**Four-inch long-range FPV quadcopter: bare frame kit**

**Who and why**
- Small aerial film and survey crews, and pilots who build their own craft.
- They fit their own electronics, crash now and then, and pay for every repair.

**Targets**
- Frame: 75 g at most. Take-off mass: under 250 g with 36 g of motors, 35 g of electronics, a 70 g battery and a 25 g action camera.
- Fits a case pocket of 200 x 190 x 60 mm, without propellers.
- 4-inch (101.6 mm) propellers clear each other and the frame by 2 mm.
- No propeller in the flight camera's picture at a 130° horizontal field.
- A motor rises no more than 1.5 mm at full thrust.
- A damaged arm can be changed with hand tools while the boards stay in.

**Loads and use**
- 5.6 N thrust per motor.
- Battery up to 105 g and action camera up to 50 g, at 9 g.
- Outdoors, on damp grass; motor cases reach about 80 °C.

**Must fit**
- 1404 motors, 19.9 mm across, M2 on 9 or 12 mm circles.
- Controllers on 20 or 25.5 mm squares, video transmitter on a 20 mm square, all M2.
- Flight camera 19 to 20 mm wide, M2 side screws, tilt 15° to 40°.
- Action camera with two 3 mm prongs and an M5 thumb screw.
- 15 mm battery strap, XT30 plug, video antenna and two receiver aerials.

**Business**
- 300 kits a year, works cost up to €45.
- We are a small model-aircraft workshop: no money for dedicated tooling, and only materials we already stock.

---

## What the loads ask

The kit has no drives. It places four motors and holds the buyer's parts. Each motor pulls up with 5.6 N. At 9 g a 105 g battery presses on the roof with about 9.5 N, and a 50 g action camera with 4.5 N. The hardest duty is bending the arms and prying at their roots.

Below, x runs from the centre line and y towards the tail.

## Propellers out of the picture

A square layout must put its motors about 68 mm out, so that the 50.8 mm blades pass a 28 mm body. Its front discs then reach into the camera's view. I set the front arms almost straight sideways and sweep the rear ones back: front motors at (±77.5, 2.8), rear motors at (±67, 107).

- Front and rear axes are √(10.5² + 104.2²) = 104.7 mm apart, which leaves 3.1 mm between blades.
- Seen from the camera pivot at y = -28.5, the front disc begins 74.6° from straight ahead. The clear field is 149°.

| Choice | Option | At the brief's limits | Result |
|---|---|---|---|
| Layout | Square, motors 68 mm out | Clear field 112° | Fails 130° |
| | Wide front, swept rear | Clear field 149° | Taken |
| Structure | Arms and deck in one plate | One bent arm scraps the deck | Repair cost |
| | Four separate arms | Each comes out alone | Taken |
| Rear bar, 75 x 7.5 mm | Phenolic, 3 mm solid | Bends about 6 mm | Too soft |
| | Aluminium, 1.8 mm solid | Bends 3 mm | Too soft |
| | Aluminium, 3 mm solid | Bends 0.7 mm, adds 6 g a kit | Needless mass |
| | Aluminium, 3 mm, fluted | Bends 1 mm | Taken |

Carbon-fibre sheet would suit arms and decks, but we don't stock it. The materials chosen must still be checked against our stock list.

## Arms that are stiff for their mass

The arms are 7075-T6. A flute 4 mm wide and 2.2 mm deep runs under each bar and leaves a 0.8 mm skin. It keeps about two thirds of the solid bar's stiffness (I = 11 mm⁴ against 16.9).

At the inner end of the rear flute, stress is 5.6 N x 73 mm / 6.3 mm³ = 65 MPa, far below this alloy's yield of about 500 MPa. The flute makes left and right arms different pieces. I accept that, because both hands come from the same sheet and cutters.

A phenolic brace, 3.5 x 1.5 mm over most of its length, ties the front and rear pads on each side against swinging in plan.

## Clamping the roots, and room for the camera

The roots lie between a 1.5 mm bottom plate and a 2 mm middle plate. Each arm has two M2 screws at x = 10, and a ninth screw on the centre line holds both rear roots.

Full thrust pushes each front root's inner end down with 5.6 x 63.5 / 13.9 = 26 N. The pair bends the bottom plate between its screws: 51 N x 20 mm / 4 over a 16 x 1.5 mm section gives 43 MPa. Phenolic laminate bears roughly 100 MPa.

The bottom plate runs forward as the camera's floor, and the middle plate runs aft. This gives 25 mm of height at the nose and 20 mm over the boards. The camera needs the 25 mm:

- A 20 mm case reaching 9.5 mm behind its pivot swings a corner of 13.8 mm radius; the pivot is 14 mm above the floor.
- With 4.5 mm ahead of the pivot, the upper corner swings 11.0 mm, just inside the 11 mm above it.

Raising the whole roof instead would lift battery and action camera by 5 mm, and the roots would still need a plate beneath.

Two side plates stand 20.1 mm apart. They are 25.1 mm tall between 25 mm posts, so the roof nips them.

## Roof, battery and action camera

The top plate is 1.5 mm thick. Between posts 40.5 mm apart, about 15 mm of width remains beside window and strap slots. The battery's 9.5 N gives 96 N mm / 5.6 mm³ = 17 MPa. The action camera's 4.5 N over 35 mm gives only 39 N mm.

A 2 mm pad lifts the battery over the 1.3 mm screw heads. The action camera sits between three 3 mm fingers with 3.2 mm gaps. Bending an outer finger through its 0.2 mm of play takes about 24 N, which a thumb screw gives easily.

## Fittings without moulds

There are six printed shapes. Moulds at about €2,000 each would add €12,000 / 300 = €40 to each kit in the first year, nearly the whole cost aim. So they are powder-printed in PA12, which is tough and melts near 180 °C, against 80 °C at the motor cases. It doesn't stretch as rubber does, so the feet slide on, and crush ribs grip posts, aerials and the M5 nut.

| Piece | Count | Material | Process |
|---|---|---|---|
| Front and rear arms | 2 + 2, handed | aluminium 7075-T6 | fluted, routed, anodised |
| Middle, bottom and top plates | 1 each | phenolic laminate | routed |
| Side braces, camera side plates | 2 each | phenolic laminate | routed |
| Camera mount, battery pad, bumper, tail piece | 1 each | PA12 | powder printing |
| Motor feet | 2 left, 2 right | PA12 | powder printing |
| Standoffs | 6 of 20 mm, 2 of 25 mm | aluminium 6061-T6 | bought |
| Screws, nuts, washers | – | stainless steel; stack nuts PA6 | bought |

Routing asks for radiused inside corners, and for relief where square tabs must seat.

## Wires and boards

Motor leads run along the arms to the controller. Four M2 x 20 screws stand 15.8 mm above their lock nuts, enough for two boards on grommets. The battery lead leaves through a 10.7 x 5.7 mm window in the tail piece, which passes an XT30 plug. The tail piece also holds the antenna and both aerials.

## Building and mending

1. Stand four long screws in the bottom plate and lay the arms over them.
2. On the bench, fit the middle plate with press nuts, board screws and tail posts. Press on the tail piece here, where the bench backs the screw heads.
3. Lay this deck on the arms, run on the middle posts and drive the arm screws.
4. Add the bumper and nose posts, then braces, feet and side plates.
5. Fit pad and camera mount to the top plate, and screw it down.

To change an arm, free its motor, foot and brace end, take out its two body screws from below, and draw it outwards. A rear arm also needs the centre screw slackened, since its root has only a half-notch there, and it must start straight sideways to clear that screw. The boards stay in, and the unscrewed motor stays on its leads.

## Check against the brief

| Target | Verdict |
|---|---|
| Frame up to 75 g | To be weighed: adding up the pieces gives 64 g |
| Under 250 g at take-off | To be weighed: 64 + 36 + 35 + 70 + 25 = 230 g, with 20 g left for propellers and strap |
| 200 x 190 x 60 mm | Met: about 179 x 168 x 53 mm over feet, bumper and mount |
| 2 mm propeller clearance | Met: 3.1 mm between blades, over 9 mm to the body |
| 130° clear field | Met: 149° |
| Motor rise up to 1.5 mm | To be tested: the rear bar alone gives 1 mm, and the bending of root and decks may use up the other 0.5 mm. At the front, the bar's 0.56 mm and 1.1 mm from a 0.24 mm sag of the bottom plate make 1.7 mm, unless the middle plate helps: work out the clamped pair first, and thicken the bottom plate if it fails |
| Thrust and 9 g loads | To be tested: the sums above stay under half of each sheet's strength |
| Arm change | Met: two body screws out, a third slackened at the rear, and the motor lifted off on its leads |
| Fits the listed parts | Met by the hole patterns and 30 mm strap slots, except for the camera, which is to be tried: it tilts 0° to 45° if a 20 mm case reaches no more than 9.5 mm behind its pivot and 4.5 mm ahead, but clears the roof by just 0.03 mm. A pivot 0.1 mm lower would share out the play |
| Damp and motor heat | To be tested, also for feet that creep under warm brace screws, which would call for metal sleeves; blackened screws may rust, so the screws and board nuts are stainless steel. That is softer and can seize in stainless nuts, so before release the small key sockets and the threads have to be tried at full tightening torque and undone again |
| €45 | Not costed: material, printing, routing and bought parts have to be priced for 300 kits. Served by printing without moulds, flat routed pieces and bought posts |

Weak spots still open:

- **Crashes.** A hard hit bends an arm for good, and the phenolic decks can crack before the arm yields. The arms need a waist that bends first, or the decks more thickness.
- **Cushioning.** The nylon feet and bumper guard, but they absorb little. Buyers have yet to say whether that will do.
- **Balance.** The strap slots centre on y = 18.3, and thrust centres on y = 54.9. With the battery there and the action camera on its mount, the front motors carry an estimated four fifths of the weight. The pilot should strap the battery further aft, which still leaves an estimated 70% on them. The motors have to move forward, unless buyers agree to this share: the 19° of view to spare allows about 11 mm, which brings it to an estimated 60%.

design.py (build123d, millimetres) builds the pieces and their assembly, and ends with product, the parts list, where each made piece names the folder of its shop programs. Its other words: bodies: what moves as one, the first standing still; joins: how the copies of a body hold; joints: a tree, each at 0 in the pose drawn; order: each copy with the way it comes from, and how far; show: about six seconds of the product at work; limbs: a latch, tab or flap that bends as part of its piece; carries: the load of its use; yearly: how many are made in a year; spec: the ratings, loads, sizes and flows of such a product.

FILE: design.py
"""Four-inch braced deadcat FPV quadcopter frame kit. x across, y from nose to tail, z up."""
import math

from build123d import *


# ---- Thicknesses and levels
ARM_T = 3
PLATE_T = 1.5                       # bottom plate, top plate, side plates, braces
MIDDLE_T = 2
PRINT_T = 2                         # battery pad, base of the camera mount
SOFT_EDGE = 0.4                     # top edges of the printed fittings
SKIN = 1.2                          # soles of the bumper and the feet
STANDOFF_D = 3.5
STANDOFF_L = 20
NOSE_STANDOFF_L = STANDOFF_L + MIDDLE_T + ARM_T
Z_ARM = 6                           # underside of the arms: the height of the feet
Z_BOTTOM = Z_ARM - PLATE_T
Z_MIDDLE = Z_ARM + ARM_T
Z_DECK = Z_MIDDLE + MIDDLE_T
Z_TOP = Z_DECK + STANDOFF_L
Z_ROOF = Z_TOP + PLATE_T

# ---- Holes
M2, M2_PITCH = 2, 0.4
M2_CLEAR = 2.2
HEAD_ROOM = 3.8                     # passes an M2 button head
KEY_ROOM = 2                        # passes its key
PRESS_HOLE = 3                      # drilled for the press nut's knurl
PLAY = 0.25                         # between a printed face and what it passes or holds
SHEET_PLAY = 0.1                    # in all, along and across a slot in which a routed plate stands
CORNER = 1                          # inside corners of routed plates
RELIEF_R = 0.8                      # where the cutter runs on past the square corners of a slot
GRIP, GRIP_RIB_R = 0.15, 0.6
LEAD_IN, LEAD_LAND = 0.5, 0.05      # the ribs slope up by so much from the mouth, where so much of them is left
NIP = 0.1                           # the side plates are so much taller than the nose standoffs, and the top plate clamps them

# ---- Screw stations on the +x side
NOSE_POST = (12.75, -36)
FRONT_POST = (10, -1)
REAR_POST = (10, 39.5)
TAIL_POST = (10, 78)
MOUNT_BOLT = (10, -7)
FRONT_BOLT = (10, -15)              # second screw of a front arm
REAR_BOLT = (10, 48)                # second screw of a rear arm
CENTRE_BOLT = (0, 34)
NOSE_HOLE = (0, -42)                # spare, through bumper and plate
STACK = 20                          # 20 x 20 M2 board pattern
WHOOP_STACK = 25.5                  # 25.5 x 25.5 M2 board pattern, as open notches
STACK_Y = (FRONT_POST[1] + REAR_POST[1]) / 2    # flight controller
VIDEO_Y = 59                        # video transmitter, under the top plate
STACK_BOLTS = [(STACK / 2, STACK_Y + way * STACK / 2) for way in (-1, 1)]
VIDEO_BOLTS = [(STACK / 2, VIDEO_Y + way * STACK / 2) for way in (-1, 1)]

# ---- Arms: motor axis (x, y) and the angle of the arm from +x
FRONT_MOTOR = (77.5, 2.8, 3.2)
REAR_MOTOR = (67, 107, 49.7)        # 4 inch propellers clear each other by 3
MOTORS = (FRONT_MOTOR, REAR_MOTOR)
FRONT_OFFSET, REAR_OFFSET = -1, -0.5            # centre line of the bar beside the motor axis
NECK_W, ROOT_W = 7, 7.8
FRONT_BAR, REAR_BAR = 62, 75                    # from the motor axis to the root
MOTOR_D = 19.9                      # 1404 outrunner
MOTOR_R = (4.5, 6)                  # M2 motor patterns: 9 mm circle, 12 mm circle
SLOT_END = 6.4                      # outer centre of a pad's slots
SLOT_ANGLES, BRACE_ANGLE = (45, -45), -135      # the two outer motor screws, and the inner one, which takes the brace
CUSP_R = 0.2                        # between the inner screw's two holes
SHAFT_HOLE = 4.8
HORN = 9.5                          # corners of the pad's star
WAIST = 6.3                         # valleys of the star
HORN_R = 0.6
HORN_END = 11.2                     # the outer horns are cut square inside the feet
BACK_NECK, FRONT_NECK = -7, -8.6    # where the pad's two edges meet the bar
FLUTE_W, FLUTE_SKIN = 4, 0.8
FLUTE_START = 7.5                   # from the motor axis; it ends where the bar meets the root
BUTT = 0.1                          # from a root's end to the centre line
ROOT_TIP = 27.8                     # where the rear roots and the bridge over them come to a point
CHEVRON = math.tan(math.radians(26))            # slope of the nose and of the pointed windows
ROOT_FRONT, ROOT_BACK, EAR_R = -6.5, 52, 3.2    # ends of the sandwich, and its ears round the front screws
FRONT_EAR = [(FRONT_BOLT[0] - EAR_R, ROOT_FRONT, 2), *[(FRONT_BOLT[0] + way * EAR_R, FRONT_BOLT[1] - EAR_R, EAR_R - 0.1) for way in (-1, 1)]]
# Roots in the frame's coordinates (x, y, radius), from the back edge of the bar round to its front edge
FRONT_ROOT = [(BUTT, 2.5, 0.5), (BUTT, ROOT_FRONT, 0.5), *FRONT_EAR, (13.5, -5.6, 3)]
REAR_ROOT = [(7, ROOT_BACK, 2.5), (7, 42, 3), (3, 38, 2), (BUTT, 38, 0.5), (BUTT, ROOT_TIP, 0.3), (8.8, 32, 5)]
# Windows that lighten the roots between their screws
FRONT_ROOT_WINDOWS = [[(8.5, -12.4, 1.2), (11.5, -12.4, 1.2), (11.5, -5.4, 1.2), (8.5, -5.4, 1.2)],
                      [(1.9, -4.7, CORNER), (6.4, -4.7, CORNER), (5.4, 0, CORNER), (1.9, 0, CORNER)]]

# ---- Braces
BRACE_W = 3.5
BRACE_BOSS = 3
BRACE_REAR_X = 69                   # centre line of the strip abreast of the rear screw
BRACE_FLARE = 5.5                   # from a screw to where the strip widens
BRACE_HEEL = 4.5                    # the rear paddle, inboard of its screw
BRACE_FRONT_END, BRACE_REAR_END = (-2, 3), (-4.5, 2)    # span of the paddles' ends across the pads

# ---- Plates: half outlines (x, y, radius), from nose to tail
NOSE_Y = -45
NOSE_W, NOSE_R, NOSE_CORNER_R = 14.8, 2, 1.5
DECK_W, TAIL_W, TAIL_Y = 14, 12.5, 80.7         # half widths over the roots and at the tail; end of the tail's lobes
NOSE_CORNER = (NOSE_W, NOSE_Y + NOSE_W * CHEVRON)
BOTTOM_OUTLINE = [(0, NOSE_Y, NOSE_R), (*NOSE_CORNER, NOSE_CORNER_R), (NOSE_W, -20, 10), (DECK_W, -12, 10),
                  (DECK_W, ROOT_BACK, 3), (6, ROOT_BACK, 3), (4.5, 43, 2)]              # behind the camera bay
CAMERA_WINDOW = [(0, -36.7, CORNER), (6.1, -33.8, CORNER), (6.8, -26, 10), (4.9, -10, 1.5)]
BOTTOM_WINDOW = [(5.5, 6, 2), (5.5, 14.5, 2), (0, 17.5, 3)]
MIDDLE_OUTLINE = [*FRONT_EAR, (DECK_W, -4, 10), (DECK_W, 48, 10), (TAIL_W, 56, 10),
                  (TAIL_W, TAIL_Y, 2.5), (7, TAIL_Y, 3), (0, 83.5, 5)]
MIDDLE_WINDOWS = [[(5, 5, 2), (5, ROOT_TIP + 5 * CHEVRON, CORNER), (0, ROOT_TIP, 1)],
                  [(4.5, 40, 1.5), (4.5, 56.5, 1.5)],
                  [(4.5, 60, 1.5), (4.5, 76.7, 1.5), (1.2, 79, 2)]]
TOP_OUTLINE = [(9.8, -27.7, 7.5), (9.8, -38.3, 2.2), (15, -38.3, 2.2), (14.6, -21, 20), (12.4, -6, 20),
               (12.4, 2, 3), (11.8, 4, 3), (11.8, 32, 2), (TAIL_W, 33.5, 2), (TAIL_W, TAIL_Y, 2.5), (8.6, TAIL_Y, 2), (6.6, 79.1, 1.5), (0, 81.9, 5)]
TOP_WINDOWS = [[(5, -23, 2), (5, -3.8, 1.5), (0, -1.7, 3)],
               [(3.6, 3, CORNER), (2.2, 18.5, 10), (3.6, 34.7, CORNER)],
               [(3.9, 38.5, CORNER), (6, 59.4, 1.2), (0, 61.8, 5)],
               [(0, 65.4, 5), (6.7, 62.8, CORNER), (5.8, 75.9, 1.2), (0, 78.2, 5)]]
STRAP_X, STRAP_Y, STRAP_L, STRAP_W = 8, 18.3, 30, 2.1   # slots for the battery strap

# ---- Camera side plates (y, height above the bottom plate)
CAMERA_W = 20                       # micro camera with M2 side screws; one of 19 mm takes a washer a side
SIDE_X = (CAMERA_W + SHEET_PLAY + PLATE_T) / 2
SIDE_FRONT, SIDE_BACK, SIDE_TOP_FRONT = -33, -18.5, -30.5
SIDE_H = NOSE_STANDOFF_L + NIP      # over the shoulders
TAB_Y, TAB_L = -24.5, 5
TAB_SLOT_W = PLATE_T + SHEET_PLAY
SIDE_KNEE, SIDE_SHOULDER = 14, 20   # the front edge slopes back between these heights
CAMERA_PIVOT = (-28.5, 14)          # a 19 mm case may reach 10 behind it and 5 ahead, a 20 mm case 9.5 and 4.5, over the whole tilt
TILT_R, TILT_RANGE = 4.5, (-45, 0)  # arc slot for the camera's second screw

# ---- Action camera mount: GoPro fingers, 3 thick with 3.2 gaps, 15 across the ends, M5 screw and nut
FINGER_T, FINGER_GAP, FINGER_R = 3, 3.2, 7.5
FINGER_PITCH = FINGER_T + FINGER_GAP
FINGER_EDGE, FINGER_ROOT = 0.7, 0.5
HINGE_Y, HINGE_H = -17.5, 13.3
HINGE_D = 5.5
NUT_BOSS, NUT_BOSS_R, SCREW_BOSS, SCREW_BOSS_R = 2.3, 5.6, 0.9, 5
M5_NUT_AF = 7.8                     # the smallest ISO 4032 M5 nut, which crush ribs keep in its pocket
M5_POCKET_AF, M5_NUT_DEPTH = 8.3, 3.5
MOUNT_OUTLINE = [(9.4, -26.9, 7.5), (9.4, -38.3, 2.6), (15, -38.3, 2.4), (14.7, -32, 10), (12.1, -20.5, 25),
                 (12.1, -12, 15), (13.1, -7.5, 4), (12.6, -4, 2.2), (7.6, -4, 2), (5.5, -7.5, 3), (0, -9.3, 10)]
RIB_ENDS, RIB_W, RIB_H = ((11.9, -32.5), (8.4, -18)), 2.2, 0.6

# ---- Battery pad
PAD_W, PAD_FRONT, PAD_BACK = 12.8, -3.7, 51.8   # half width over the screw holes, and the ends
PAD_OUTLINE = [(6, 0.1, 1.5), (7.7, PAD_FRONT, 1.6), (PAD_W, PAD_FRONT, 2.5), (PAD_W, 2, 5), (12.1, 5, 5), (12.1, 33, 5), (PAD_W, 38, 5),
               (PAD_W, PAD_BACK, 2.5), (7.1, PAD_BACK, 2.5), (6.6, 38, 4.5)]
PAD_WINDOW = [(4, 2.5, 0.8), (4, 35.8, 0.8)]
VIDEO_HEAD_ROOM = 4

# ---- Nose bumper
RIM = 1.2
BUMPER_END = -34.5
BUMPER_SOLE_END = -33.3
BUMPER_SOLE_NOTCH = [(0, -38, 1), (9.5, BUMPER_SOLE_END, 0), (9.5, BUMPER_SOLE_END + 1, 0)]     # clear of the camera window
BUMPER_TAB_T = 1.4
TAB_RING_R, TAB_RING_W, TAB_RING_DEPTH = 1.9, 0.5, 0.3      # seam round the tab's hole
BUMPER_TAB = [(5.6, -48, 0), (5.6, -43.4, 1), (4, -41, 4), (0, -38.5, 3.5)]

# ---- Motor feet, in the pad's coordinates
FOOT_EDGE = 0.3                     # the inner face, beyond the motor axis
FOOT_OUTLINE = [(FOOT_EDGE, -8.2, 0.6), (5.6, -10, 3), (9.9, -11.9, 1.7), (12, -9.7, 1.7), (9.6, -5.2, 3), (7.6, 0, 1),
                (9.6, 5.2, 3), (12, 9.7, 1.7), (9.9, 11.9, 1.7), (5.6, 9.8, 3), (FOOT_EDGE, 7.8, 0.6)]
CAP_R = MOTOR_D / 2 + PLAY          # the caps begin outside the motor
CAP_T, CAP_EDGE = 1.2, 0.5
RIM_DROP = 0.3                      # the motor seats on the pad, clear of the rim
HEEL_R, HEEL_EDGE = 11.3, 0.6
FOOT_SLIDE = 1.5                    # a rigid foot is offered from below and slid home by this much
TONGUE_T, TONGUE_R, TONGUE_ROOT = 1.2, 2.7, (1.5, 0)    # takes the brace screw and its washer
Z_SEAT = Z_BOTTOM - TONGUE_T        # this M2 x 8 goes 2 into the motor, as do two M2 x 5 that seat on the bare pad

# ---- Tail piece
SLEEVE_R = 2.9
SLEEVE_GRIP, SLEEVE_RIB_L = 0.1, 3  # low, short ribs at the top of each sleeve: it slides down its standoff, and thumbs press it home
TAIL_H = STANDOFF_L
TAIL_WALL = [(0, 81, 5), (9, 77.5, 0), (11, 80, 0), (7.5, 84.5, 1.5)]
XT30, PLUG_Z = (10.2, 5.2), 8       # a window passes the battery lead with its XT30 plug
SILL_END, SILL_T = 88, 1            # the window's floor runs on under the lead
COAX_Y, COAX_BOSS, COAX_D = 83.8, 5.4, 3.2      # holder for the stem of the video antenna, open to the window
AERIAL_AT, AERIAL_LEAN = (3.2, 81.9, 10.4), (-22, 22)   # tubes for the receiver's aerials: foot in the window, lean back and outward
AERIAL_L, AERIAL_D = 11.8, 4.2
AERIAL_TUBE = 2                     # the aerials' sheaths

# ---- Bought fasteners
BUTTON_D, BUTTON_H, KEY = 3.5, 1.3, 1.3
WASHER_D, WASHER_T = 5, 0.3
NUT_AF, NUT_H = 4, 1.6
COLLAR_D, COLLAR_H = 3.8, 0.6       # of a lock nut, round its nylon ring
PRESS_NUT_D, PRESS_NUT_H = 4.2, 2
PRESS_KNURL, PRESS_SHANK = 3.2, 1.4     # across the knurl and its length
THREAD_DEPTH, TAP_DRILL = 6.5, 1.6  # in each end of a standoff
TAP_DRILL_DEPTH = 8
STANDOFF_CHAMFER, STANDOFF_MOUTH = 0.2, 2.2
KNURL_TEETH, KNURL_PITCH, KNURL_DEPTH, KNURL_ROWS = 12, 2, 0.16, 11     # diamonds round a standoff, and their length along it

UP = (Align.CENTER, Align.CENTER, Align.MIN)
DOWN = (Align.CENTER, Align.CENTER, Align.MAX)


def pair(*stations):
    """Each station on the -x side and on the +x side."""
    return [(way * x, y) for x, y in stations for way in (-1, 1)]


def both(half):
    """A whole outline from its +x half."""
    return half + [(-x, y, r) for x, y, r in reversed(half) if x]


def rounded(corners):
    """A sketch of straight sides with a radius at each corner (x, y, radius)."""
    if sum(a[0] * b[1] - b[0] * a[1] for a, b in zip(corners, corners[1:] + corners[:1])) < 0:
        corners = corners[::-1]
    with BuildSketch() as shape:
        Polygon(*[corner[:2] for corner in corners], align=None)
        for x, y, radius in corners:
            if radius:
                fillet(shape.vertices().sort_by_distance((x, y, 0))[0], radius)
    return shape.sketch


def polar(radius, angle):
    return radius * math.cos(math.radians(angle)), radius * math.sin(math.radians(angle))


def on_pad(motor, u, v):
    """The frame's (x, y) of a point that lies u along an arm from its motor axis and v beside it."""
    c, s = polar(1, motor[2])
    return motor[0] + u * c - v * s, motor[1] + u * s + v * c


def on_arm(motor, x, y):
    """The arm's (u, v) of a point of the frame."""
    c, s = polar(1, motor[2])
    return (x - motor[0]) * c + (y - motor[1]) * s, (y - motor[1]) * c - (x - motor[0]) * s


PAD_BOLTS = [on_pad(motor, *polar(MOTOR_R[1], BRACE_ANGLE)) for motor in MOTORS]
BRACE_ENDS = [on_pad(motor, *polar(SLOT_END, BRACE_ANGLE)) for motor in MOTORS]


def radial_slots(width):
    """Slots for a pad's two outer screws, which span the motor patterns."""
    with BuildSketch() as slots:
        for angle in SLOT_ANGLES:
            with Locations(polar((MOTOR_R[0] + SLOT_END) / 2, angle)):
                SlotCenterToCenter(SLOT_END - MOTOR_R[0], width, rotation=angle)
    return slots.sketch


def brace_holes():
    """A round hole on each motor pattern. They run into each other, but the screw doesn't pass the waist, so the brace can't slide"""
    half = (MOTOR_R[1] - MOTOR_R[0]) / 2
    beside = math.sqrt((M2_CLEAR / 2 + CUSP_R) ** 2 - half ** 2)
    with BuildSketch() as holes:
        with Locations(Rot(0, 0, BRACE_ANGLE) * Pos(MOTOR_R[0] + half, 0)):
            Polygon((half, 0), (0, beside), (-half, 0), (0, -beside))
            with Locations((0, beside), (0, -beside)):
                Circle(CUSP_R, mode=Mode.SUBTRACT)
            with Locations((half, 0), (-half, 0)):
                Circle(M2_CLEAR / 2)
    return holes.sketch


def ribbed_bore(d, length, grip=GRIP):
    """The room of a bore along z that grips a rod of diameter d by three crush ribs, with a lead-in at each end"""
    with BuildPart() as room:
        with BuildSketch():
            Circle(d / 2 + PLAY)
            with PolarLocations(d / 2 - grip + GRIP_RIB_R, 3, start_angle=90):
                Circle(GRIP_RIB_R, mode=Mode.SUBTRACT)
        extrude(amount=length)
        with Locations(Pos(0, 0, 0), Pos(0, 0, length) * Rot(180, 0, 0)):
            Cone(d / 2 + PLAY - LEAD_LAND, d / 2 + PLAY - LEAD_LAND - LEAD_IN, 2 * LEAD_IN, align=UP)
    return room.part


def whoop_notches(width):
    """Notches from the deck's edges in to the 25.5 pattern."""
    with BuildSketch() as notches:
        with Locations((0, STACK_Y)):
            with GridLocations(2 * DECK_W, WHOOP_STACK, 2, 2):
                SlotCenterToCenter(2 * DECK_W - WHOOP_STACK, width)
    return notches.sketch


def tab_slots():
    """Close slots for the side plates' tabs, with a dog-bone relief through each corner"""
    inset = RELIEF_R / math.sqrt(2)
    with BuildSketch() as slots:
        with Locations(*pair((SIDE_X, TAB_Y))):
            Rectangle(TAB_SLOT_W, TAB_L - 2 * inset)
            with GridLocations(0, TAB_L - 2 * inset, 1, 2):
                SlotCenterToCenter(TAB_SLOT_W - 2 * inset, 2 * RELIEF_R)
    return slots.sketch


def outer_horns(beside):
    """Corners of a pad from its front valley round both outer horns to the back of its neck."""
    def cut(start, way):
        share = (HORN_END * math.sqrt(2) - start[0] - way * start[1]) / (2 * HORN - start[0] - way * start[1])
        return start[0] + share * (HORN - start[0]), start[1] + share * (way * HORN - start[1])

    front, valley, back = (0, -WAIST), (WAIST, 0), (BACK_NECK, beside + NECK_W / 2)
    return [(*front, 1.5), (*cut(front, -1), HORN_R), (*cut(valley, -1), HORN_R), (*valley, 1.5),
            (*cut(valley, 1), HORN_R), (*cut(back, 1), HORN_R), (*back, 4)]


def arm(motor, beside, bar, root, bolts, windows=(), notch=None):
    """An arm for the +x side, along x, with the motor axis at the origin: three-horned pad, tapered and fluted bar, root."""
    outline = [(FRONT_NECK, beside - NECK_W / 2, CORNER), (-HORN, -HORN, HORN_R), *outer_horns(beside),
               (-bar, beside + ROOT_W / 2, 2), *[(*on_arm(motor, x, y), r) for x, y, r in root]]
    with BuildPart() as piece:
        with BuildSketch():
            add(rounded(outline))
            add(radial_slots(M2_CLEAR), mode=Mode.SUBTRACT)
            add(brace_holes(), mode=Mode.SUBTRACT)
            Circle(SHAFT_HOLE / 2, mode=Mode.SUBTRACT)
            with Locations(*[on_arm(motor, *bolt) for bolt in bolts]):
                Circle(M2_CLEAR / 2, mode=Mode.SUBTRACT)
            for window in windows:
                add(rounded([(*on_arm(motor, x, y), r) for x, y, r in window]), mode=Mode.SUBTRACT)
            if notch:
                with Locations(on_arm(motor, *notch)):
                    Circle(M2_CLEAR / 2, mode=Mode.SUBTRACT)
        extrude(amount=ARM_T)
        with BuildSketch():
            with Locations((-(FLUTE_START + bar) / 2, beside)):
                SlotOverall(bar - FLUTE_START, FLUTE_W)
        extrude(amount=ARM_T - FLUTE_SKIN, mode=Mode.SUBTRACT)
    return piece.part


def other_hand(part):
    with BuildPart() as piece:
        add(part)
        mirror(about=Plane.XZ, mode=Mode.REPLACE)
    return piece.part


def make_right_front_arm():
    return arm(FRONT_MOTOR, FRONT_OFFSET, FRONT_BAR, FRONT_ROOT, [FRONT_POST, FRONT_BOLT], FRONT_ROOT_WINDOWS)


def make_left_front_arm():
    return other_hand(make_right_front_arm())


def make_right_rear_arm():
    return arm(REAR_MOTOR, REAR_OFFSET, REAR_BAR, REAR_ROOT, [REAR_POST, REAR_BOLT], notch=CENTRE_BOLT)


def make_left_rear_arm():
    return other_hand(make_right_rear_arm())


def make_brace():
    """A strip between the pads' inner screws, with its origin in the front paddle. Its paddles end just short of the feet."""
    (fx, fy), (rx, ry) = BRACE_ENDS
    half = BRACE_W / 2
    outline = [(fx - half, fy + BRACE_FLARE, 3), (fx - BRACE_BOSS, fy + 2, 3), (fx - BRACE_BOSS, fy - BRACE_BOSS, 2.6), (fx + 2.2, fy - BRACE_BOSS, 2),
               *[(*on_pad(FRONT_MOTOR, 0, v), CORNER) for v in BRACE_FRONT_END], (fx + half, fy + BRACE_FLARE + BRACE_BOSS, 1.5),
               (BRACE_REAR_X + half, ry, 2), *[(*on_pad(REAR_MOTOR, 0, v), CORNER) for v in BRACE_REAR_END],
               (rx - BRACE_HEEL, ry - 0.5, 2), (BRACE_REAR_X - half + 0.2, ry - BRACE_FLARE, 2)]
    with BuildPart() as piece:
        with BuildSketch():
            add(rounded([(x - fx, y - fy, r) for x, y, r in outline]))
            with Locations(*[Pos(x - fx, y - fy) * Rot(0, 0, angle) for x, y, angle in MOTORS]):
                add(brace_holes(), mode=Mode.SUBTRACT)
        extrude(amount=PLATE_T)
    return piece.part


def make_bottom_plate():
    """Floor of the camera bay, and the clamp plate under the four roots."""
    with BuildPart() as piece:
        with BuildSketch():
            add(rounded(both(BOTTOM_OUTLINE)))
            for window in (CAMERA_WINDOW, BOTTOM_WINDOW):
                add(rounded(both(window)), mode=Mode.SUBTRACT)
            add(tab_slots(), mode=Mode.SUBTRACT)
            add(whoop_notches(KEY_ROOM), mode=Mode.SUBTRACT)    # access to the board screws
            with Locations(*pair(*STACK_BOLTS)):
                Circle(HEAD_ROOM / 2, mode=Mode.SUBTRACT)
            with Locations(*pair(NOSE_POST, FRONT_BOLT, FRONT_POST, REAR_POST, REAR_BOLT), CENTRE_BOLT, NOSE_HOLE):
                Circle(M2_CLEAR / 2, mode=Mode.SUBTRACT)
        extrude(amount=PLATE_T)
    return piece.part


def make_middle_plate():
    """The deck over the roots, which carries the boards and runs on to the tail."""
    with BuildPart() as piece:
        with BuildSketch():
            add(rounded(both(MIDDLE_OUTLINE)))
            for window in MIDDLE_WINDOWS:
                add(rounded(both(window)), mode=Mode.SUBTRACT)
            add(whoop_notches(M2_CLEAR), mode=Mode.SUBTRACT)
            with Locations(*pair(FRONT_POST, *STACK_BOLTS, REAR_POST, TAIL_POST)):
                Circle(M2_CLEAR / 2, mode=Mode.SUBTRACT)
            with Locations(*pair(FRONT_BOLT, REAR_BOLT), CENTRE_BOLT):
                Circle(PRESS_HOLE / 2, mode=Mode.SUBTRACT)
        extrude(amount=MIDDLE_T)
    return piece.part


def make_top_plate():
    with BuildPart() as piece:
        with BuildSketch():
            add(rounded(both(TOP_OUTLINE)))
            for window in TOP_WINDOWS:
                add(rounded(both(window)), mode=Mode.SUBTRACT)
            add(tab_slots(), mode=Mode.SUBTRACT)
            with Locations(*pair((STRAP_X, STRAP_Y))):
                SlotOverall(STRAP_L, STRAP_W, rotation=90, mode=Mode.SUBTRACT)
            with Locations(*pair(NOSE_POST, MOUNT_BOLT, FRONT_POST, REAR_POST, TAIL_POST, *VIDEO_BOLTS)):
                Circle(M2_CLEAR / 2, mode=Mode.SUBTRACT)
        extrude(amount=PLATE_T)
    return piece.part


def make_side_plate():
    """Lies flat: its x is the frame's y, its y the height above the bottom plate. The decks clamp it by its four shoulders."""
    low, high = -NIP / 2, SIDE_H - NIP / 2
    front, back, tab = TAB_Y - TAB_L / 2, TAB_Y + TAB_L / 2, PLATE_T - NIP
    with BuildPart() as piece:
        with BuildSketch():
            add(rounded([(SIDE_FRONT, low, 0.3), (front, low, 0), (front, low - tab, 0.4), (back, low - tab, 0.4), (back, low, 0), (SIDE_BACK, low, 0.3),
                         (SIDE_BACK, high, 0.3), (back, high, 0), (back, high + tab, 0.4), (front, high + tab, 0.4), (front, high, 0),
                         (SIDE_TOP_FRONT, high, 0.3), (SIDE_TOP_FRONT, SIDE_SHOULDER, 4), (SIDE_FRONT, SIDE_KNEE, 4)]))
            with Locations(*[(y, z) for y in (front - CORNER, back + CORNER) for z in (low, high)]):     # cutter reliefs
                Circle(CORNER, mode=Mode.SUBTRACT)
            with Locations(CAMERA_PIVOT):
                Circle(M2_CLEAR / 2, mode=Mode.SUBTRACT)
            SlotArc(Edge.make_circle(TILT_R, Plane(CAMERA_PIVOT), *TILT_RANGE), M2_CLEAR, mode=Mode.SUBTRACT)
        extrude(amount=PLATE_T)
    return piece.part


def knurl_row():
    """One row of a diamond knurl: crossed vee grooves round a short length of the post."""
    lean, side = math.degrees(math.atan2(math.pi * STANDOFF_D / KNURL_TEETH, KNURL_PITCH)), KNURL_DEPTH * math.sqrt(2)
    with BuildPart() as row:
        Cylinder(STANDOFF_D / 2, KNURL_PITCH)
        with PolarLocations(STANDOFF_D / 2, KNURL_TEETH):
            with Locations(Rot(lean, 0, 0), Rot(-lean, 0, 0)):
                Box(side, side, 2 * KNURL_PITCH, rotation=(0, 0, 45), mode=Mode.SUBTRACT)
    return row.part


def standoff(length, rows=0):
    """Round aluminium post, tapped M2 at both ends, with so many rows of knurl."""
    with BuildPart() as piece:
        Cylinder(STANDOFF_D / 2, length, align=UP)
        chamfer(piece.edges().filter_by(GeomType.CIRCLE), STANDOFF_CHAMFER)
        if rows:
            with Locations((0, 0, length / 2)):
                Cylinder(STANDOFF_D, rows * KNURL_PITCH, mode=Mode.SUBTRACT)
            row = knurl_row()
            with Locations(*[(0, 0, length / 2 + (n - (rows - 1) / 2) * KNURL_PITCH) for n in range(rows)]):
                add(row)
        with Locations(Pos(0, 0, length), Rot(180, 0, 0)):
            Cylinder(M2 / 2, THREAD_DEPTH, align=DOWN, mode=Mode.SUBTRACT)
            Cylinder(TAP_DRILL / 2, TAP_DRILL_DEPTH, align=DOWN, mode=Mode.SUBTRACT)
            Cone(0, STANDOFF_MOUTH / 2, STANDOFF_MOUTH / 2, align=DOWN, mode=Mode.SUBTRACT)
    return piece.part


def make_standoff():
    # Drawn as a cylinder over the crests of its knurl
    return standoff(STANDOFF_L)


def make_nose_standoff():
    return standoff(NOSE_STANDOFF_L, KNURL_ROWS)


def make_camera_mount():
    """Three fingers on a base with two legs; the -x finger holds the M5 nut."""
    side = FINGER_PITCH + FINGER_T / 2
    with BuildPart() as piece:
        for x in (-FINGER_PITCH, 0, FINGER_PITCH):
            with BuildSketch(Plane.YZ.offset(x)):
                with Locations((HINGE_Y, HINGE_H)):
                    Circle(FINGER_R)
                    Rectangle(2 * FINGER_R, HINGE_H, align=(Align.CENTER, Align.MAX))
            extrude(amount=FINGER_T / 2, both=True)
        fillet([edge for face in piece.faces().filter_by(Axis.X) for edge in face.edges() if edge.center().Z > 0.1], FINGER_EDGE)
        for way, thick, radius in ((-1, NUT_BOSS, NUT_BOSS_R), (1, SCREW_BOSS, SCREW_BOSS_R)):
            with Locations(Plane((way * side, HINGE_Y, HINGE_H), z_dir=(way, 0, 0))):
                Cone(FINGER_R - FINGER_EDGE - 0.1, radius, thick, align=UP)
        with BuildSketch():
            add(rounded(both(MOUNT_OUTLINE)))
        extrude(amount=PRINT_T)
        deck = piece.faces().filter_by(Plane.XY).sort_by(Axis.Z)[-1]
        fillet([edge for wire in deck.inner_wires() for edge in wire.edges()], FINGER_ROOT)
        fillet(piece.faces().filter_by(Plane.XY).sort_by(Axis.Z)[-1].outer_wire().edges(), SOFT_EDGE)
        for way in (-1, 1):                             # ribs from the outer fingers down the legs
            tip, foot = (Vector(way * x, y, PRINT_T) for x, y in RIB_ENDS)
            with Locations(Pos((tip + foot) / 2) * Rot(0, 0, math.degrees(math.atan2((foot - tip).Y, (foot - tip).X)))):
                add(rib((foot - tip).length))
        with BuildSketch(Plane.YZ.offset(-side - NUT_BOSS)):
            with Locations((HINGE_Y, HINGE_H)):
                RegularPolygon(M5_POCKET_AF / 2, 6, major_radius=False, rotation=30)
                with PolarLocations(M5_NUT_AF / 2 - GRIP + GRIP_RIB_R, 3):
                    Circle(GRIP_RIB_R, mode=Mode.SUBTRACT)
        extrude(amount=M5_NUT_DEPTH, mode=Mode.SUBTRACT)
        with Locations(Plane((-side - NUT_BOSS, HINGE_Y, HINGE_H), z_dir=(1, 0, 0))):      # lead-in on the ribs
            Cone(M5_POCKET_AF / 2 - LEAD_LAND, M5_POCKET_AF / 2 - LEAD_LAND - LEAD_IN, 2 * LEAD_IN, align=UP, mode=Mode.SUBTRACT)
        with BuildSketch(Plane.YZ):
            with Locations((HINGE_Y, HINGE_H)):
                Circle(HINGE_D / 2)
        extrude(amount=side + NUT_BOSS, both=True, mode=Mode.SUBTRACT)
        with Locations(*pair(NOSE_POST, MOUNT_BOLT)):
            Cylinder(M2_CLEAR / 2, PRINT_T, align=UP, mode=Mode.SUBTRACT)
    return piece.part


def rib(length):
    """A low ridge along x with sloping flanks."""
    with BuildPart() as ridge:
        with BuildSketch():
            SlotCenterToCenter(length, RIB_W)
        extrude(amount=RIB_H, taper=35)
    return ridge.part


def make_battery_pad():
    """Its holes pass the screw heads, which seat on the top plate and lie below the battery."""
    with BuildPart() as piece:
        with BuildSketch():
            add(rounded(both(PAD_OUTLINE)))
            add(rounded(both(PAD_WINDOW)), mode=Mode.SUBTRACT)
            with Locations(*pair((STRAP_X, STRAP_Y))):
                SlotOverall(STRAP_L, STRAP_W, rotation=90, mode=Mode.SUBTRACT)
        extrude(amount=PRINT_T)
        fillet(piece.edges().group_by(Axis.Z)[-1], SOFT_EDGE)
        with Locations(*pair(FRONT_POST, REAR_POST)):
            Hole(HEAD_ROOM / 2)
        with Locations(*pair(VIDEO_BOLTS[0])):
            Hole(VIDEO_HEAD_ROOM / 2)
    return piece.part


def nose(grow, end, radius):
    """The bottom plate's nose, grown by so much and cut off at y = end."""
    y = NOSE_Y - grow * math.hypot(1, CHEVRON)
    return rounded(both([(0, y, NOSE_R + grow), (NOSE_W + grow, y + (NOSE_W + grow) * CHEVRON, NOSE_CORNER_R + grow), (NOSE_W + grow, end, radius)]))


def make_bumper():
    """Sole, rim and tab round the nose of the bottom plate. z = 0 is the plate's underside."""
    top = PLATE_T + PLAY
    with BuildPart() as piece:
        with BuildSketch(Plane.XY.offset(-SKIN)):
            add(nose(RIM, BUMPER_SOLE_END, 1.2))
            add(rounded(both(BUMPER_SOLE_NOTCH)), mode=Mode.SUBTRACT)
        extrude(amount=SKIN)
        with BuildSketch():
            add(nose(RIM, BUMPER_END, 0.6))
            with Locations((0, PLAY)):                  # play at the sides only: in front the rim bears on the plate's edge
                add(nose(PLAY, BUMPER_SOLE_END, 0), mode=Mode.SUBTRACT)
        extrude(amount=top)
        with BuildSketch(Plane.XY.offset(top)):
            add(rounded(both(BUMPER_TAB)))
            add(nose(RIM, BUMPER_END, 0.6), mode=Mode.INTERSECT)
        extrude(amount=BUMPER_TAB_T)
        fillet(piece.edges().group_by(Axis.Z)[-1], SOFT_EDGE)
        with Locations(*pair(NOSE_POST), NOSE_HOLE):
            Cylinder(M2_CLEAR / 2, SKIN, align=DOWN, mode=Mode.SUBTRACT)
        with Locations((*NOSE_HOLE, top)):
            Cylinder(M2_CLEAR / 2, BUMPER_TAB_T, align=UP, mode=Mode.SUBTRACT)
        with BuildSketch(Plane.XY.offset(top + BUMPER_TAB_T)):
            with Locations(NOSE_HOLE):
                Circle(TAB_RING_R + TAB_RING_W / 2)
                Circle(TAB_RING_R - TAB_RING_W / 2, mode=Mode.SUBTRACT)
        extrude(amount=-TAB_RING_DEPTH, mode=Mode.SUBTRACT)
    return piece.part


def make_right_foot():
    """Guard and landing foot round a pad's two outer horns, for the +x side. The motor axis is the z axis, the floor z = 0."""
    outline, screw_at = rounded(FOOT_OUTLINE), polar(MOTOR_R[1], BRACE_ANGLE)
    rim, top = Z_MIDDLE - RIM_DROP, Z_MIDDLE + CAP_T
    # The pocket is the pad swept over the way that the foot slides
    (front, tip_1, tip_2, valley, tip_3, tip_4, back) = [corner[:2] for corner in outer_horns(REAR_OFFSET)]
    with BuildSketch() as pocket:
        behind = [(u - FOOT_SLIDE, v) for u, v in (tip_4, back, front, tip_1)]
        Polygon(*behind, tip_1, tip_2, valley, tip_3, tip_4, align=None)
        offset(amount=PLAY)
    with BuildPart() as piece:
        with BuildSketch():                             # heel
            add(outline)
            Circle(HEEL_R, mode=Mode.INTERSECT)
        extrude(amount=Z_ARM - SKIN)
        with BuildSketch(Plane.XY.offset(Z_ARM - SKIN)):    # sole, rim and caps
            add(outline)
        extrude(amount=SKIN + ARM_T + CAP_T)
        fillet(piece.edges().group_by(Axis.Z)[-1], CAP_EDGE)
        for angle in SLOT_ANGLES:                       # room for the motor, which rounds the caps' inner edges
            with BuildSketch(Plane.XZ.rotated((0, 0, angle))):
                add(rounded([(0, rim, 0), (CAP_R, rim, 0), (CAP_R, top, CAP_EDGE), (HORN_END, top, 0), (HORN_END, top + 1, 0), (0, top + 1, 0)]))
            extrude(amount=CAP_R, both=True, mode=Mode.SUBTRACT)
        with BuildSketch(Plane.XZ):                     # edge of the heel
            Polygon((HEEL_R - HEEL_EDGE, 0), (HEEL_R + 1, 0), (HEEL_R + 1, HEEL_EDGE + 1), align=None)
        revolve(axis=Axis.Z, mode=Mode.SUBTRACT)
        with BuildSketch(Plane.XY.offset(Z_ARM)):
            add(pocket.sketch)
        extrude(amount=ARM_T + PLAY, mode=Mode.SUBTRACT)
        with BuildSketch(Plane.XY.offset(Z_BOTTOM)):    # tongue
            SlotCenterPoint(((screw_at[0] + TONGUE_ROOT[0]) / 2, (screw_at[1] + TONGUE_ROOT[1]) / 2), screw_at, 2 * TONGUE_R)
        extrude(amount=-TONGUE_T)
        extrude(brace_holes(), amount=Z_BOTTOM, mode=Mode.SUBTRACT)
        extrude(radial_slots(HEAD_ROOM + PLAY), amount=Z_ARM, mode=Mode.SUBTRACT)       # the outer motor screws' heads pass, and seat on the pad
    return piece.part


def make_left_foot():
    return other_hand(make_right_foot())


def make_tail_piece():
    """Two sleeves that grip the tail standoffs, and a pointed wall that guides the battery lead and holds the antennas. z = 0 is the deck."""
    wall = rounded(both(TAIL_WALL))
    wide, high = (size + 2 * PLAY for size in XT30)
    aerials = [Pos(way * AERIAL_AT[0], *AERIAL_AT[1:]) * Rot(AERIAL_LEAN[0], way * AERIAL_LEAN[1], 0) for way in (-1, 1)]
    sleeve_bore, aerial_bore = ribbed_bore(STANDOFF_D, SLEEVE_RIB_L, SLEEVE_GRIP), ribbed_bore(AERIAL_TUBE, AERIAL_L)
    coax_bore = ribbed_bore(COAX_D, TAIL_H - PLUG_Z)
    with BuildPart() as piece:
        with BuildSketch():
            add(wall)
            with Locations(*pair(TAIL_POST)):
                Circle(SLEEVE_R)
            with Locations((0, COAX_Y)):
                Circle(COAX_BOSS / 2)
        extrude(amount=TAIL_H)
        with Locations(*aerials):
            Cylinder(AERIAL_D / 2, AERIAL_L, align=UP)
            add(aerial_bore, mode=Mode.SUBTRACT)
        with BuildSketch(Plane.XZ.offset(-COAX_Y)):
            with Locations((0, PLUG_Z)):
                Rectangle(wide, high)
        extrude(amount=COAX_Y - TAIL_POST[1], both=True, mode=Mode.SUBTRACT)
        with BuildSketch(Plane.XY.offset(PLUG_Z - high / 2)):
            add(rounded(both([(wide / 2, COAX_Y, 0), (wide / 2, SILL_END, CORNER)])))
        extrude(amount=-SILL_T)
        with Locations((0, COAX_Y, PLUG_Z)):
            add(coax_bore, mode=Mode.SUBTRACT)
        with Locations(*pair(TAIL_POST)):
            Cylinder(STANDOFF_D / 2 + PLAY, TAIL_H - SLEEVE_RIB_L, align=UP, mode=Mode.SUBTRACT)
        with Locations(*at(pair(TAIL_POST), TAIL_H - SLEEVE_RIB_L)):
            add(sleeve_bore, mode=Mode.SUBTRACT)
    return piece.part


def make_button_screw(length):
    """M2 button head socket screw: the trade's size below the smallest of ISO 7380."""
    with BuildPart() as piece:
        with BuildSketch(Plane.XZ):
            with BuildLine():
                Polyline((1, BUTTON_H), (0, BUTTON_H), (0, -length), (M2 / 2 - 0.2, -length), (M2 / 2, 0.2 - length), (M2 / 2, 0), (BUTTON_D / 2, 0), (BUTTON_D / 2, 0.3))
                RadiusArc((BUTTON_D / 2, 0.3), (1, BUTTON_H), -1.6)
            make_face()
        revolve(axis=Axis.Z)
        with BuildSketch(Plane.XY.offset(BUTTON_H)):
            RegularPolygon(KEY / 2, 6, major_radius=False)
        extrude(amount=-0.9, mode=Mode.SUBTRACT)
    return piece.part


def make_washer():
    """ISO 7089 M2."""
    with BuildPart() as piece:
        Cylinder(WASHER_D / 2, WASHER_T, align=UP)
        Hole(M2_CLEAR / 2)
    return piece.part


def make_nut():
    """ISO 4032 M2."""
    with BuildPart() as piece:
        Cylinder(NUT_AF / math.sqrt(3) + 0.01, NUT_H, align=UP)
        chamfer(piece.edges().filter_by(GeomType.CIRCLE), 0.25)
        with BuildSketch():
            RegularPolygon(NUT_AF / 2, 6, major_radius=False)
            Circle(M2 / 2, mode=Mode.SUBTRACT)
        extrude(amount=NUT_H, mode=Mode.INTERSECT)
    return piece.part


def make_lock_nut():
    """ISO 10511 M2."""
    with BuildPart() as piece:
        add(make_nut())
        with Locations((0, 0, NUT_H)):
            Cylinder(COLLAR_D / 2, COLLAR_H, align=UP)
        chamfer(piece.edges().sort_by(Axis.Z)[-1], 0.3)
        Hole(M2 / 2)
    return piece.part


def make_press_nut():
    """M2 broaching nut for laminates; its shank lies below z = 0."""
    # The shank's straight knurl, which cuts its way into the plate, is drawn as a cylinder over its crests
    with BuildPart() as piece:
        Cylinder(PRESS_NUT_D / 2, PRESS_NUT_H, align=UP)
        chamfer(piece.edges().sort_by(Axis.Z)[-1], 0.2)
        Cylinder(PRESS_KNURL / 2, PRESS_SHANK, align=DOWN)
        Hole(M2 / 2)
    return piece.part


def at(stations, z):
    return [Pos(x, y, z) for x, y in stations]


def under(stations, z):
    """Places for screws that go in from below."""
    return [Pos(x, y, z) * Rot(180, 0, 0) for x, y in stations]


def on_motor(motor, way, z=0):
    """Place of a piece that is drawn about a motor axis, on the -x or the +x side."""
    x, y, angle = motor
    return Pos(way * x, y, z) * Rot(0, 0, angle if way > 0 else 180 - angle)


def flipped(x, y, z, thickness):
    """A flat piece turned over onto the -x side, and as it is on the +x side."""
    return [Pos(-x, y, z + thickness) * Rot(0, 180, 0), Pos(x, y, z)]

if __name__ == "__main__":
    brace, side_plate = make_brace(), make_side_plate()
    left_foot, right_foot = make_left_foot(), make_right_foot()
    post, nose_post = make_standoff(), make_nose_standoff()
    nut, lock_nut, press_nut, washer = make_nut(), make_lock_nut(), make_press_nut(), make_washer()
    m2x6, m2x8, m2x12, m2x20 = (make_button_screw(length) for length in (6, 8, 12, 20))
    assembly = Compound(children=[
        Pos(0, 0, Z_MIDDLE) * make_middle_plate(),  # Middle plate-1
        Pos(0, 0, Z_BOTTOM) * make_bottom_plate(),  # Bottom plate-1
        Pos(0, 0, Z_TOP) * make_top_plate(),  # Top plate-1
        on_motor(FRONT_MOTOR, -1, Z_ARM) * make_left_front_arm(),  # Left front arm-1
        on_motor(FRONT_MOTOR, 1, Z_ARM) * make_right_front_arm(),  # Right front arm-1
        on_motor(REAR_MOTOR, -1, Z_ARM) * make_left_rear_arm(),  # Left rear arm-1
        on_motor(REAR_MOTOR, 1, Z_ARM) * make_right_rear_arm(),  # Right rear arm-1
        *[place * brace for place in flipped(*BRACE_ENDS[0], Z_BOTTOM, PLATE_T)],  # Side brace
        *[Plane.YZ.offset(way * SIDE_X - PLATE_T / 2).location * Pos(0, Z_ARM, 0) * side_plate for way in (-1, 1)],  # Camera side plate
        *[place * post for place in at(pair(FRONT_POST, REAR_POST, TAIL_POST), Z_DECK)],  # Standoff
        *[place * nose_post for place in at(pair(NOSE_POST), Z_ARM)],  # Nose standoff
        Pos(0, 0, Z_ROOF) * make_camera_mount(),  # Action camera mount-1
        Pos(0, 0, Z_ROOF) * make_battery_pad(),  # Battery pad-1
        Pos(0, 0, Z_BOTTOM) * make_bumper(),  # Nose bumper-1
        Pos(0, 0, Z_DECK) * make_tail_piece(),  # Tail piece-1
        *[on_motor(motor, -1) * left_foot for motor in MOTORS],  # Left motor foot
        *[on_motor(motor, 1) * right_foot for motor in MOTORS],  # Right motor foot
        *[place * press_nut for place in at([*pair(FRONT_BOLT, REAR_BOLT), CENTRE_BOLT], Z_DECK)],  # Press nut
        *[place * m2x8 for place in under([*pair(FRONT_BOLT, REAR_BOLT), CENTRE_BOLT], Z_BOTTOM)],  # Arm screw
        *[place * m2x12 for place in under(pair(FRONT_POST, REAR_POST), Z_BOTTOM)],  # Long arm screw
        *[place * washer for place in under(pair(*PAD_BOLTS), Z_SEAT) + under(pair(NOSE_POST), Z_BOTTOM - SKIN)],  # Washer
        *[place * m2x8 for place in under(pair(NOSE_POST), Z_BOTTOM - SKIN - WASHER_T) + at(pair(NOSE_POST), Z_ROOF + PRINT_T)],  # Nose screw
        *[place * m2x6 for place in under(pair(TAIL_POST), Z_MIDDLE) + at(pair(TAIL_POST), Z_ROOF)],  # Tail screw
        *[place * m2x6 for place in at(pair(MOUNT_BOLT), Z_ROOF + PRINT_T)],  # Mount screw
        *[place * lock_nut for place in under(pair(MOUNT_BOLT), Z_TOP)],  # Mount nut
        *[place * m2x6 for place in at(pair(FRONT_POST, REAR_POST), Z_ROOF)],  # Top plate screw
        *[place * m2x8 for place in under(pair(*PAD_BOLTS), Z_SEAT - WASHER_T)],  # Brace screw
        *[place * nut for place in at(pair(*PAD_BOLTS), Z_MIDDLE)],  # Brace nut
        *[place * m2x20 for place in under(pair(*STACK_BOLTS), Z_MIDDLE)],  # Board screw
        *[place * lock_nut for place in at(pair(*STACK_BOLTS), Z_DECK)],  # Board nut
        *[place * nut for place in at(pair(*STACK_BOLTS), Z_DECK + NUT_H + COLLAR_H)],  # Stack nut
    ])


def copies(name, *numbers):
    return [f"{name}-{n}" for n in numbers]


def plate(folder):
    return {"folder": folder, "material": "phenolic laminate", "finish": "#3a3a40 plastic"}


def spar(folder):
    return {"folder": folder, "material": "aluminium 7075-T6", "finish": "#3a3a40 anodised"}


def printed(folder):
    return {"folder": folder, "material": "PA12", "finish": "#bccbde plastic"}


def spacer(length):
    ends = [(0, THREAD_DEPTH), (length, length - THREAD_DEPTH)]
    return {"bought": f"M2x{length} round knurled standoff, female to female, {STANDOFF_D} across, anodised", "material": "aluminium 6061-T6", "finish": "black anodised",
            "threads": [{"male": False, "d": M2, "pitch": M2_PITCH, "from": [0, 0, a], "to": [0, 0, b]} for a, b in ends]}


def screw(length):
    return {"bought": f"M2x{length} button head socket screw A2-70 with nylon patch", "material": "stainless steel 304", "finish": "stainless steel",
            "threads": [{"male": True, "d": M2, "pitch": M2_PITCH, "from": [0, 0, 0], "to": [0, 0, -length]}]}


THRUST = 5.6                        # newtons from a 1404 motor with a 4 inch propeller
CLIMB = 9                           # g, the most that four such motors can give a 250 g build
# The battery is taken at mid-span, where it bends the top plate most; in flight it is slid aft to trim the craft.
CARGO = [("Battery pad-1", 1.05, [0, STRAP_Y, Z_ROOF + PRINT_T]),       # newtons of a 4S battery and of a stripped action camera
         ("Action camera mount-1", 0.5, [0, HINGE_Y, Z_ROOF + HINGE_H])]
FLEX_Z = PRINT_T + 2 * FINGER_ROOT  # an outer finger bends above its root, until it has taken up the play of its gap
PINCH = round(math.degrees(math.atan2(FINGER_GAP - FINGER_T, HINGE_H - FLEX_Z)), 1)
ABOVE, BELOW = [0, 0, 1], [0, 0, -1]
product = {
    "name": "FPV quadcopter frame kit, 4 inch deadcat",
    "yearly": 300,
    "pieces": {
        "Middle plate": plate("middle_plate"), "Bottom plate": plate("bottom_plate"), "Top plate": plate("top_plate"),
        "Side brace": plate("brace"), "Camera side plate": plate("side_plate"),
        "Left front arm": spar("left_front_arm"), "Right front arm": spar("right_front_arm"),
        "Left rear arm": spar("left_rear_arm"), "Right rear arm": spar("right_rear_arm"),
        "Standoff": spacer(STANDOFF_L), "Nose standoff": spacer(NOSE_STANDOFF_L),
        "Action camera mount": printed("camera_mount"), "Battery pad": printed("battery_pad"), "Nose bumper": printed("bumper"),
        "Tail piece": printed("tail_piece"), "Left motor foot": printed("left_foot"), "Right motor foot": printed("right_foot"),
        "Press nut": {"bought": "M2 knurled broaching press nut", "material": "stainless steel 304", "finish": "stainless steel",
                      "threads": [{"male": False, "d": M2, "pitch": M2_PITCH, "from": [0, 0, -PRESS_SHANK], "to": [0, 0, PRESS_NUT_H]}]},
        "Arm screw": screw(8), "Long arm screw": screw(12), "Nose screw": screw(8), "Tail screw": screw(6), "Mount screw": screw(6),
        "Brace screw": screw(8), "Board screw": screw(20), "Top plate screw": screw(6),
        "Washer": {"bought": "ISO7089 M2", "finish": "stainless steel"},
        "Stack nut": {"bought": "ISO4032 M2", "material": "PA6", "finish": "black plastic"},
        "Brace nut": {"bought": "ISO4032 M2", "finish": "stainless steel"},
        "Mount nut": {"bought": "ISO10511 M2", "finish": "stainless steel"},
        "Board nut": {"bought": "ISO10511 M2", "finish": "stainless steel"},
    },
    "bodies": {"frame": ["Middle plate-1"]},
    "joins": [*[[f"Press nut-{n}", "Middle plate-1", "press"] for n in range(1, 6)],
              *[["Tail piece-1", post, "press"] for post in copies("Standoff", 5, 6)],      # by its crush ribs
              ["Battery pad-1", "Top plate-1", "glue"]],                                    # adhesive tape under its whole face
    "joints": [],
    # The long arm screws stand in the bottom plate as pins, and arms, deck and standoffs go on over them.
    # Screws that bear on a printed fitting are only snugged, to 0.05 N m, and their patch or lock nut keeps them; the others take 0.25 N m.
    # The tail piece is pressed on while the deck lies on the bench, which backs the tail screws' heads.
    # The brace nuts hold braces and feet until the buyer's motors take their place.
    # The board screws stand 15.8 above their lock nuts, for two boards on grommets and the stack nuts, which are shipped run down.
    "order": [
        {"put": ["Bottom plate-1"]},
        {"put": copies("Long arm screw", 1, 2, 3, 4), "from": BELOW, "travel": 20},
        {"put": ["Left front arm-1", "Left rear arm-1"], "from": ABOVE, "travel": 15},
        {"put": ["Right front arm-1", "Right rear arm-1"], "from": ABOVE, "travel": 15},
        {"group": "deck", "steps": [
            {"put": ["Middle plate-1"]},
            {"put": copies("Press nut", 1, 2, 3, 4, 5), "from": ABOVE, "travel": 10},
            {"put": copies("Board screw", 1, 2, 3, 4) + copies("Tail screw", 1, 2), "from": BELOW, "travel": 25},
            {"put": copies("Board nut", 1, 2, 3, 4), "from": ABOVE, "travel": 25},
            {"put": copies("Stack nut", 1, 2, 3, 4) + copies("Standoff", 5, 6), "from": ABOVE, "travel": 25},
            {"put": ["Tail piece-1"], "from": ABOVE, "travel": 35}]},
        {"put": ["@deck"], "from": ABOVE, "travel": 15},
        {"put": copies("Standoff", 1, 2, 3, 4), "from": ABOVE, "travel": 30},
        {"put": copies("Arm screw", 1, 2, 3, 4, 5), "from": BELOW, "travel": 20},
        {"put": ["Nose bumper-1"], "from": [0, -1, 0], "travel": 20},
        {"put": copies("Washer", 5, 6), "from": BELOW, "travel": 10},
        {"put": copies("Nose screw", 1, 2), "from": BELOW, "travel": 20},
        {"put": copies("Nose standoff", 1, 2), "from": ABOVE, "travel": 30},
        {"put": copies("Side brace", 1, 2), "from": BELOW, "travel": 15},
        *[{"put": [f"{side} motor foot-{n}"], "path": [[way * polar(FOOT_SLIDE, angle)[0], polar(FOOT_SLIDE, angle)[1], 0], [0, 0, -15]]}
          for n, (x, y, angle) in enumerate(MOTORS, 1) for side, way in (("Left", -1), ("Right", 1))],
        {"put": copies("Washer", 1, 2, 3, 4), "from": BELOW, "travel": 10},
        {"put": copies("Brace screw", 1, 2, 3, 4), "from": BELOW, "travel": 15},
        {"put": copies("Brace nut", 1, 2, 3, 4), "from": ABOVE, "travel": 10},
        {"put": copies("Camera side plate", 1, 2), "from": ABOVE, "travel": 35},
        {"group": "roof", "steps": [
            {"put": ["Top plate-1"]},
            {"put": ["Battery pad-1"], "from": ABOVE, "travel": 15},
            {"put": ["Action camera mount-1"], "from": ABOVE, "travel": 15},
            {"put": copies("Mount screw", 1, 2), "from": ABOVE, "travel": 30},
            {"put": copies("Mount nut", 1, 2), "from": BELOW, "travel": 10}]},
        {"put": ["@roof"], "from": ABOVE, "travel": 25},
        {"put": copies("Top plate screw", 1, 2, 3, 4) + copies("Nose screw", 3, 4) + copies("Tail screw", 3, 4), "from": ABOVE, "travel": 30},
    ],
    # The kit is sold without motors, boards, cables or battery, so it has no drives and no supply rails.
    # All that moves in it is the pair of outer fingers, which an M5 thumb screw draws onto the action camera's two prongs.
    "limbs": [{"name": name, "of": "Action camera mount-1",
               "box": [[min(way * FINGER_PITCH / 2, way * 2 * FINGER_PITCH), HINGE_Y - FINGER_R - 1, FLEX_Z],
                       [max(way * FINGER_PITCH / 2, way * 2 * FINGER_PITCH), HINGE_Y + FINGER_R + 1, HINGE_H + FINGER_R + 1]],
               "at": [way * FINGER_PITCH, HINGE_Y, Z_ROOF + FLEX_Z], "axis": [0, -way, 0], "range": [0, PINCH]}
              for name, way in (("nut side clamp", -1), ("screw side clamp", 1))],
    "show": [{"move": {"nut side clamp": PINCH, "screw side clamp": PINCH}, "seconds": 3},
             {"move": {"nut side clamp": 0, "screw side clamp": 0}, "seconds": 3}],
    "carries": [{"on": [name], "newtons": weight} for name, weight, place in CARGO],
    "spec": {"grams": 64,
             "use": "outdoor",
             "mates": [["Middle plate-1", f"holes {STACK}"], ["Top plate-1", f"holes {STACK}"]],
             "loads": [*[{"on": f"{side} {name}-1", "newtons": THRUST, "way": ABOVE, "at": [way * x, y, Z_MIDDLE]}
                         for name, (x, y, angle) in (("front arm", FRONT_MOTOR), ("rear arm", REAR_MOTOR)) for side, way in (("Left", -1), ("Right", 1))],
                       *[{"on": name, "newtons": round(CLIMB * weight, 1), "way": BELOW, "at": place} for name, weight, place in CARGO]]},
}
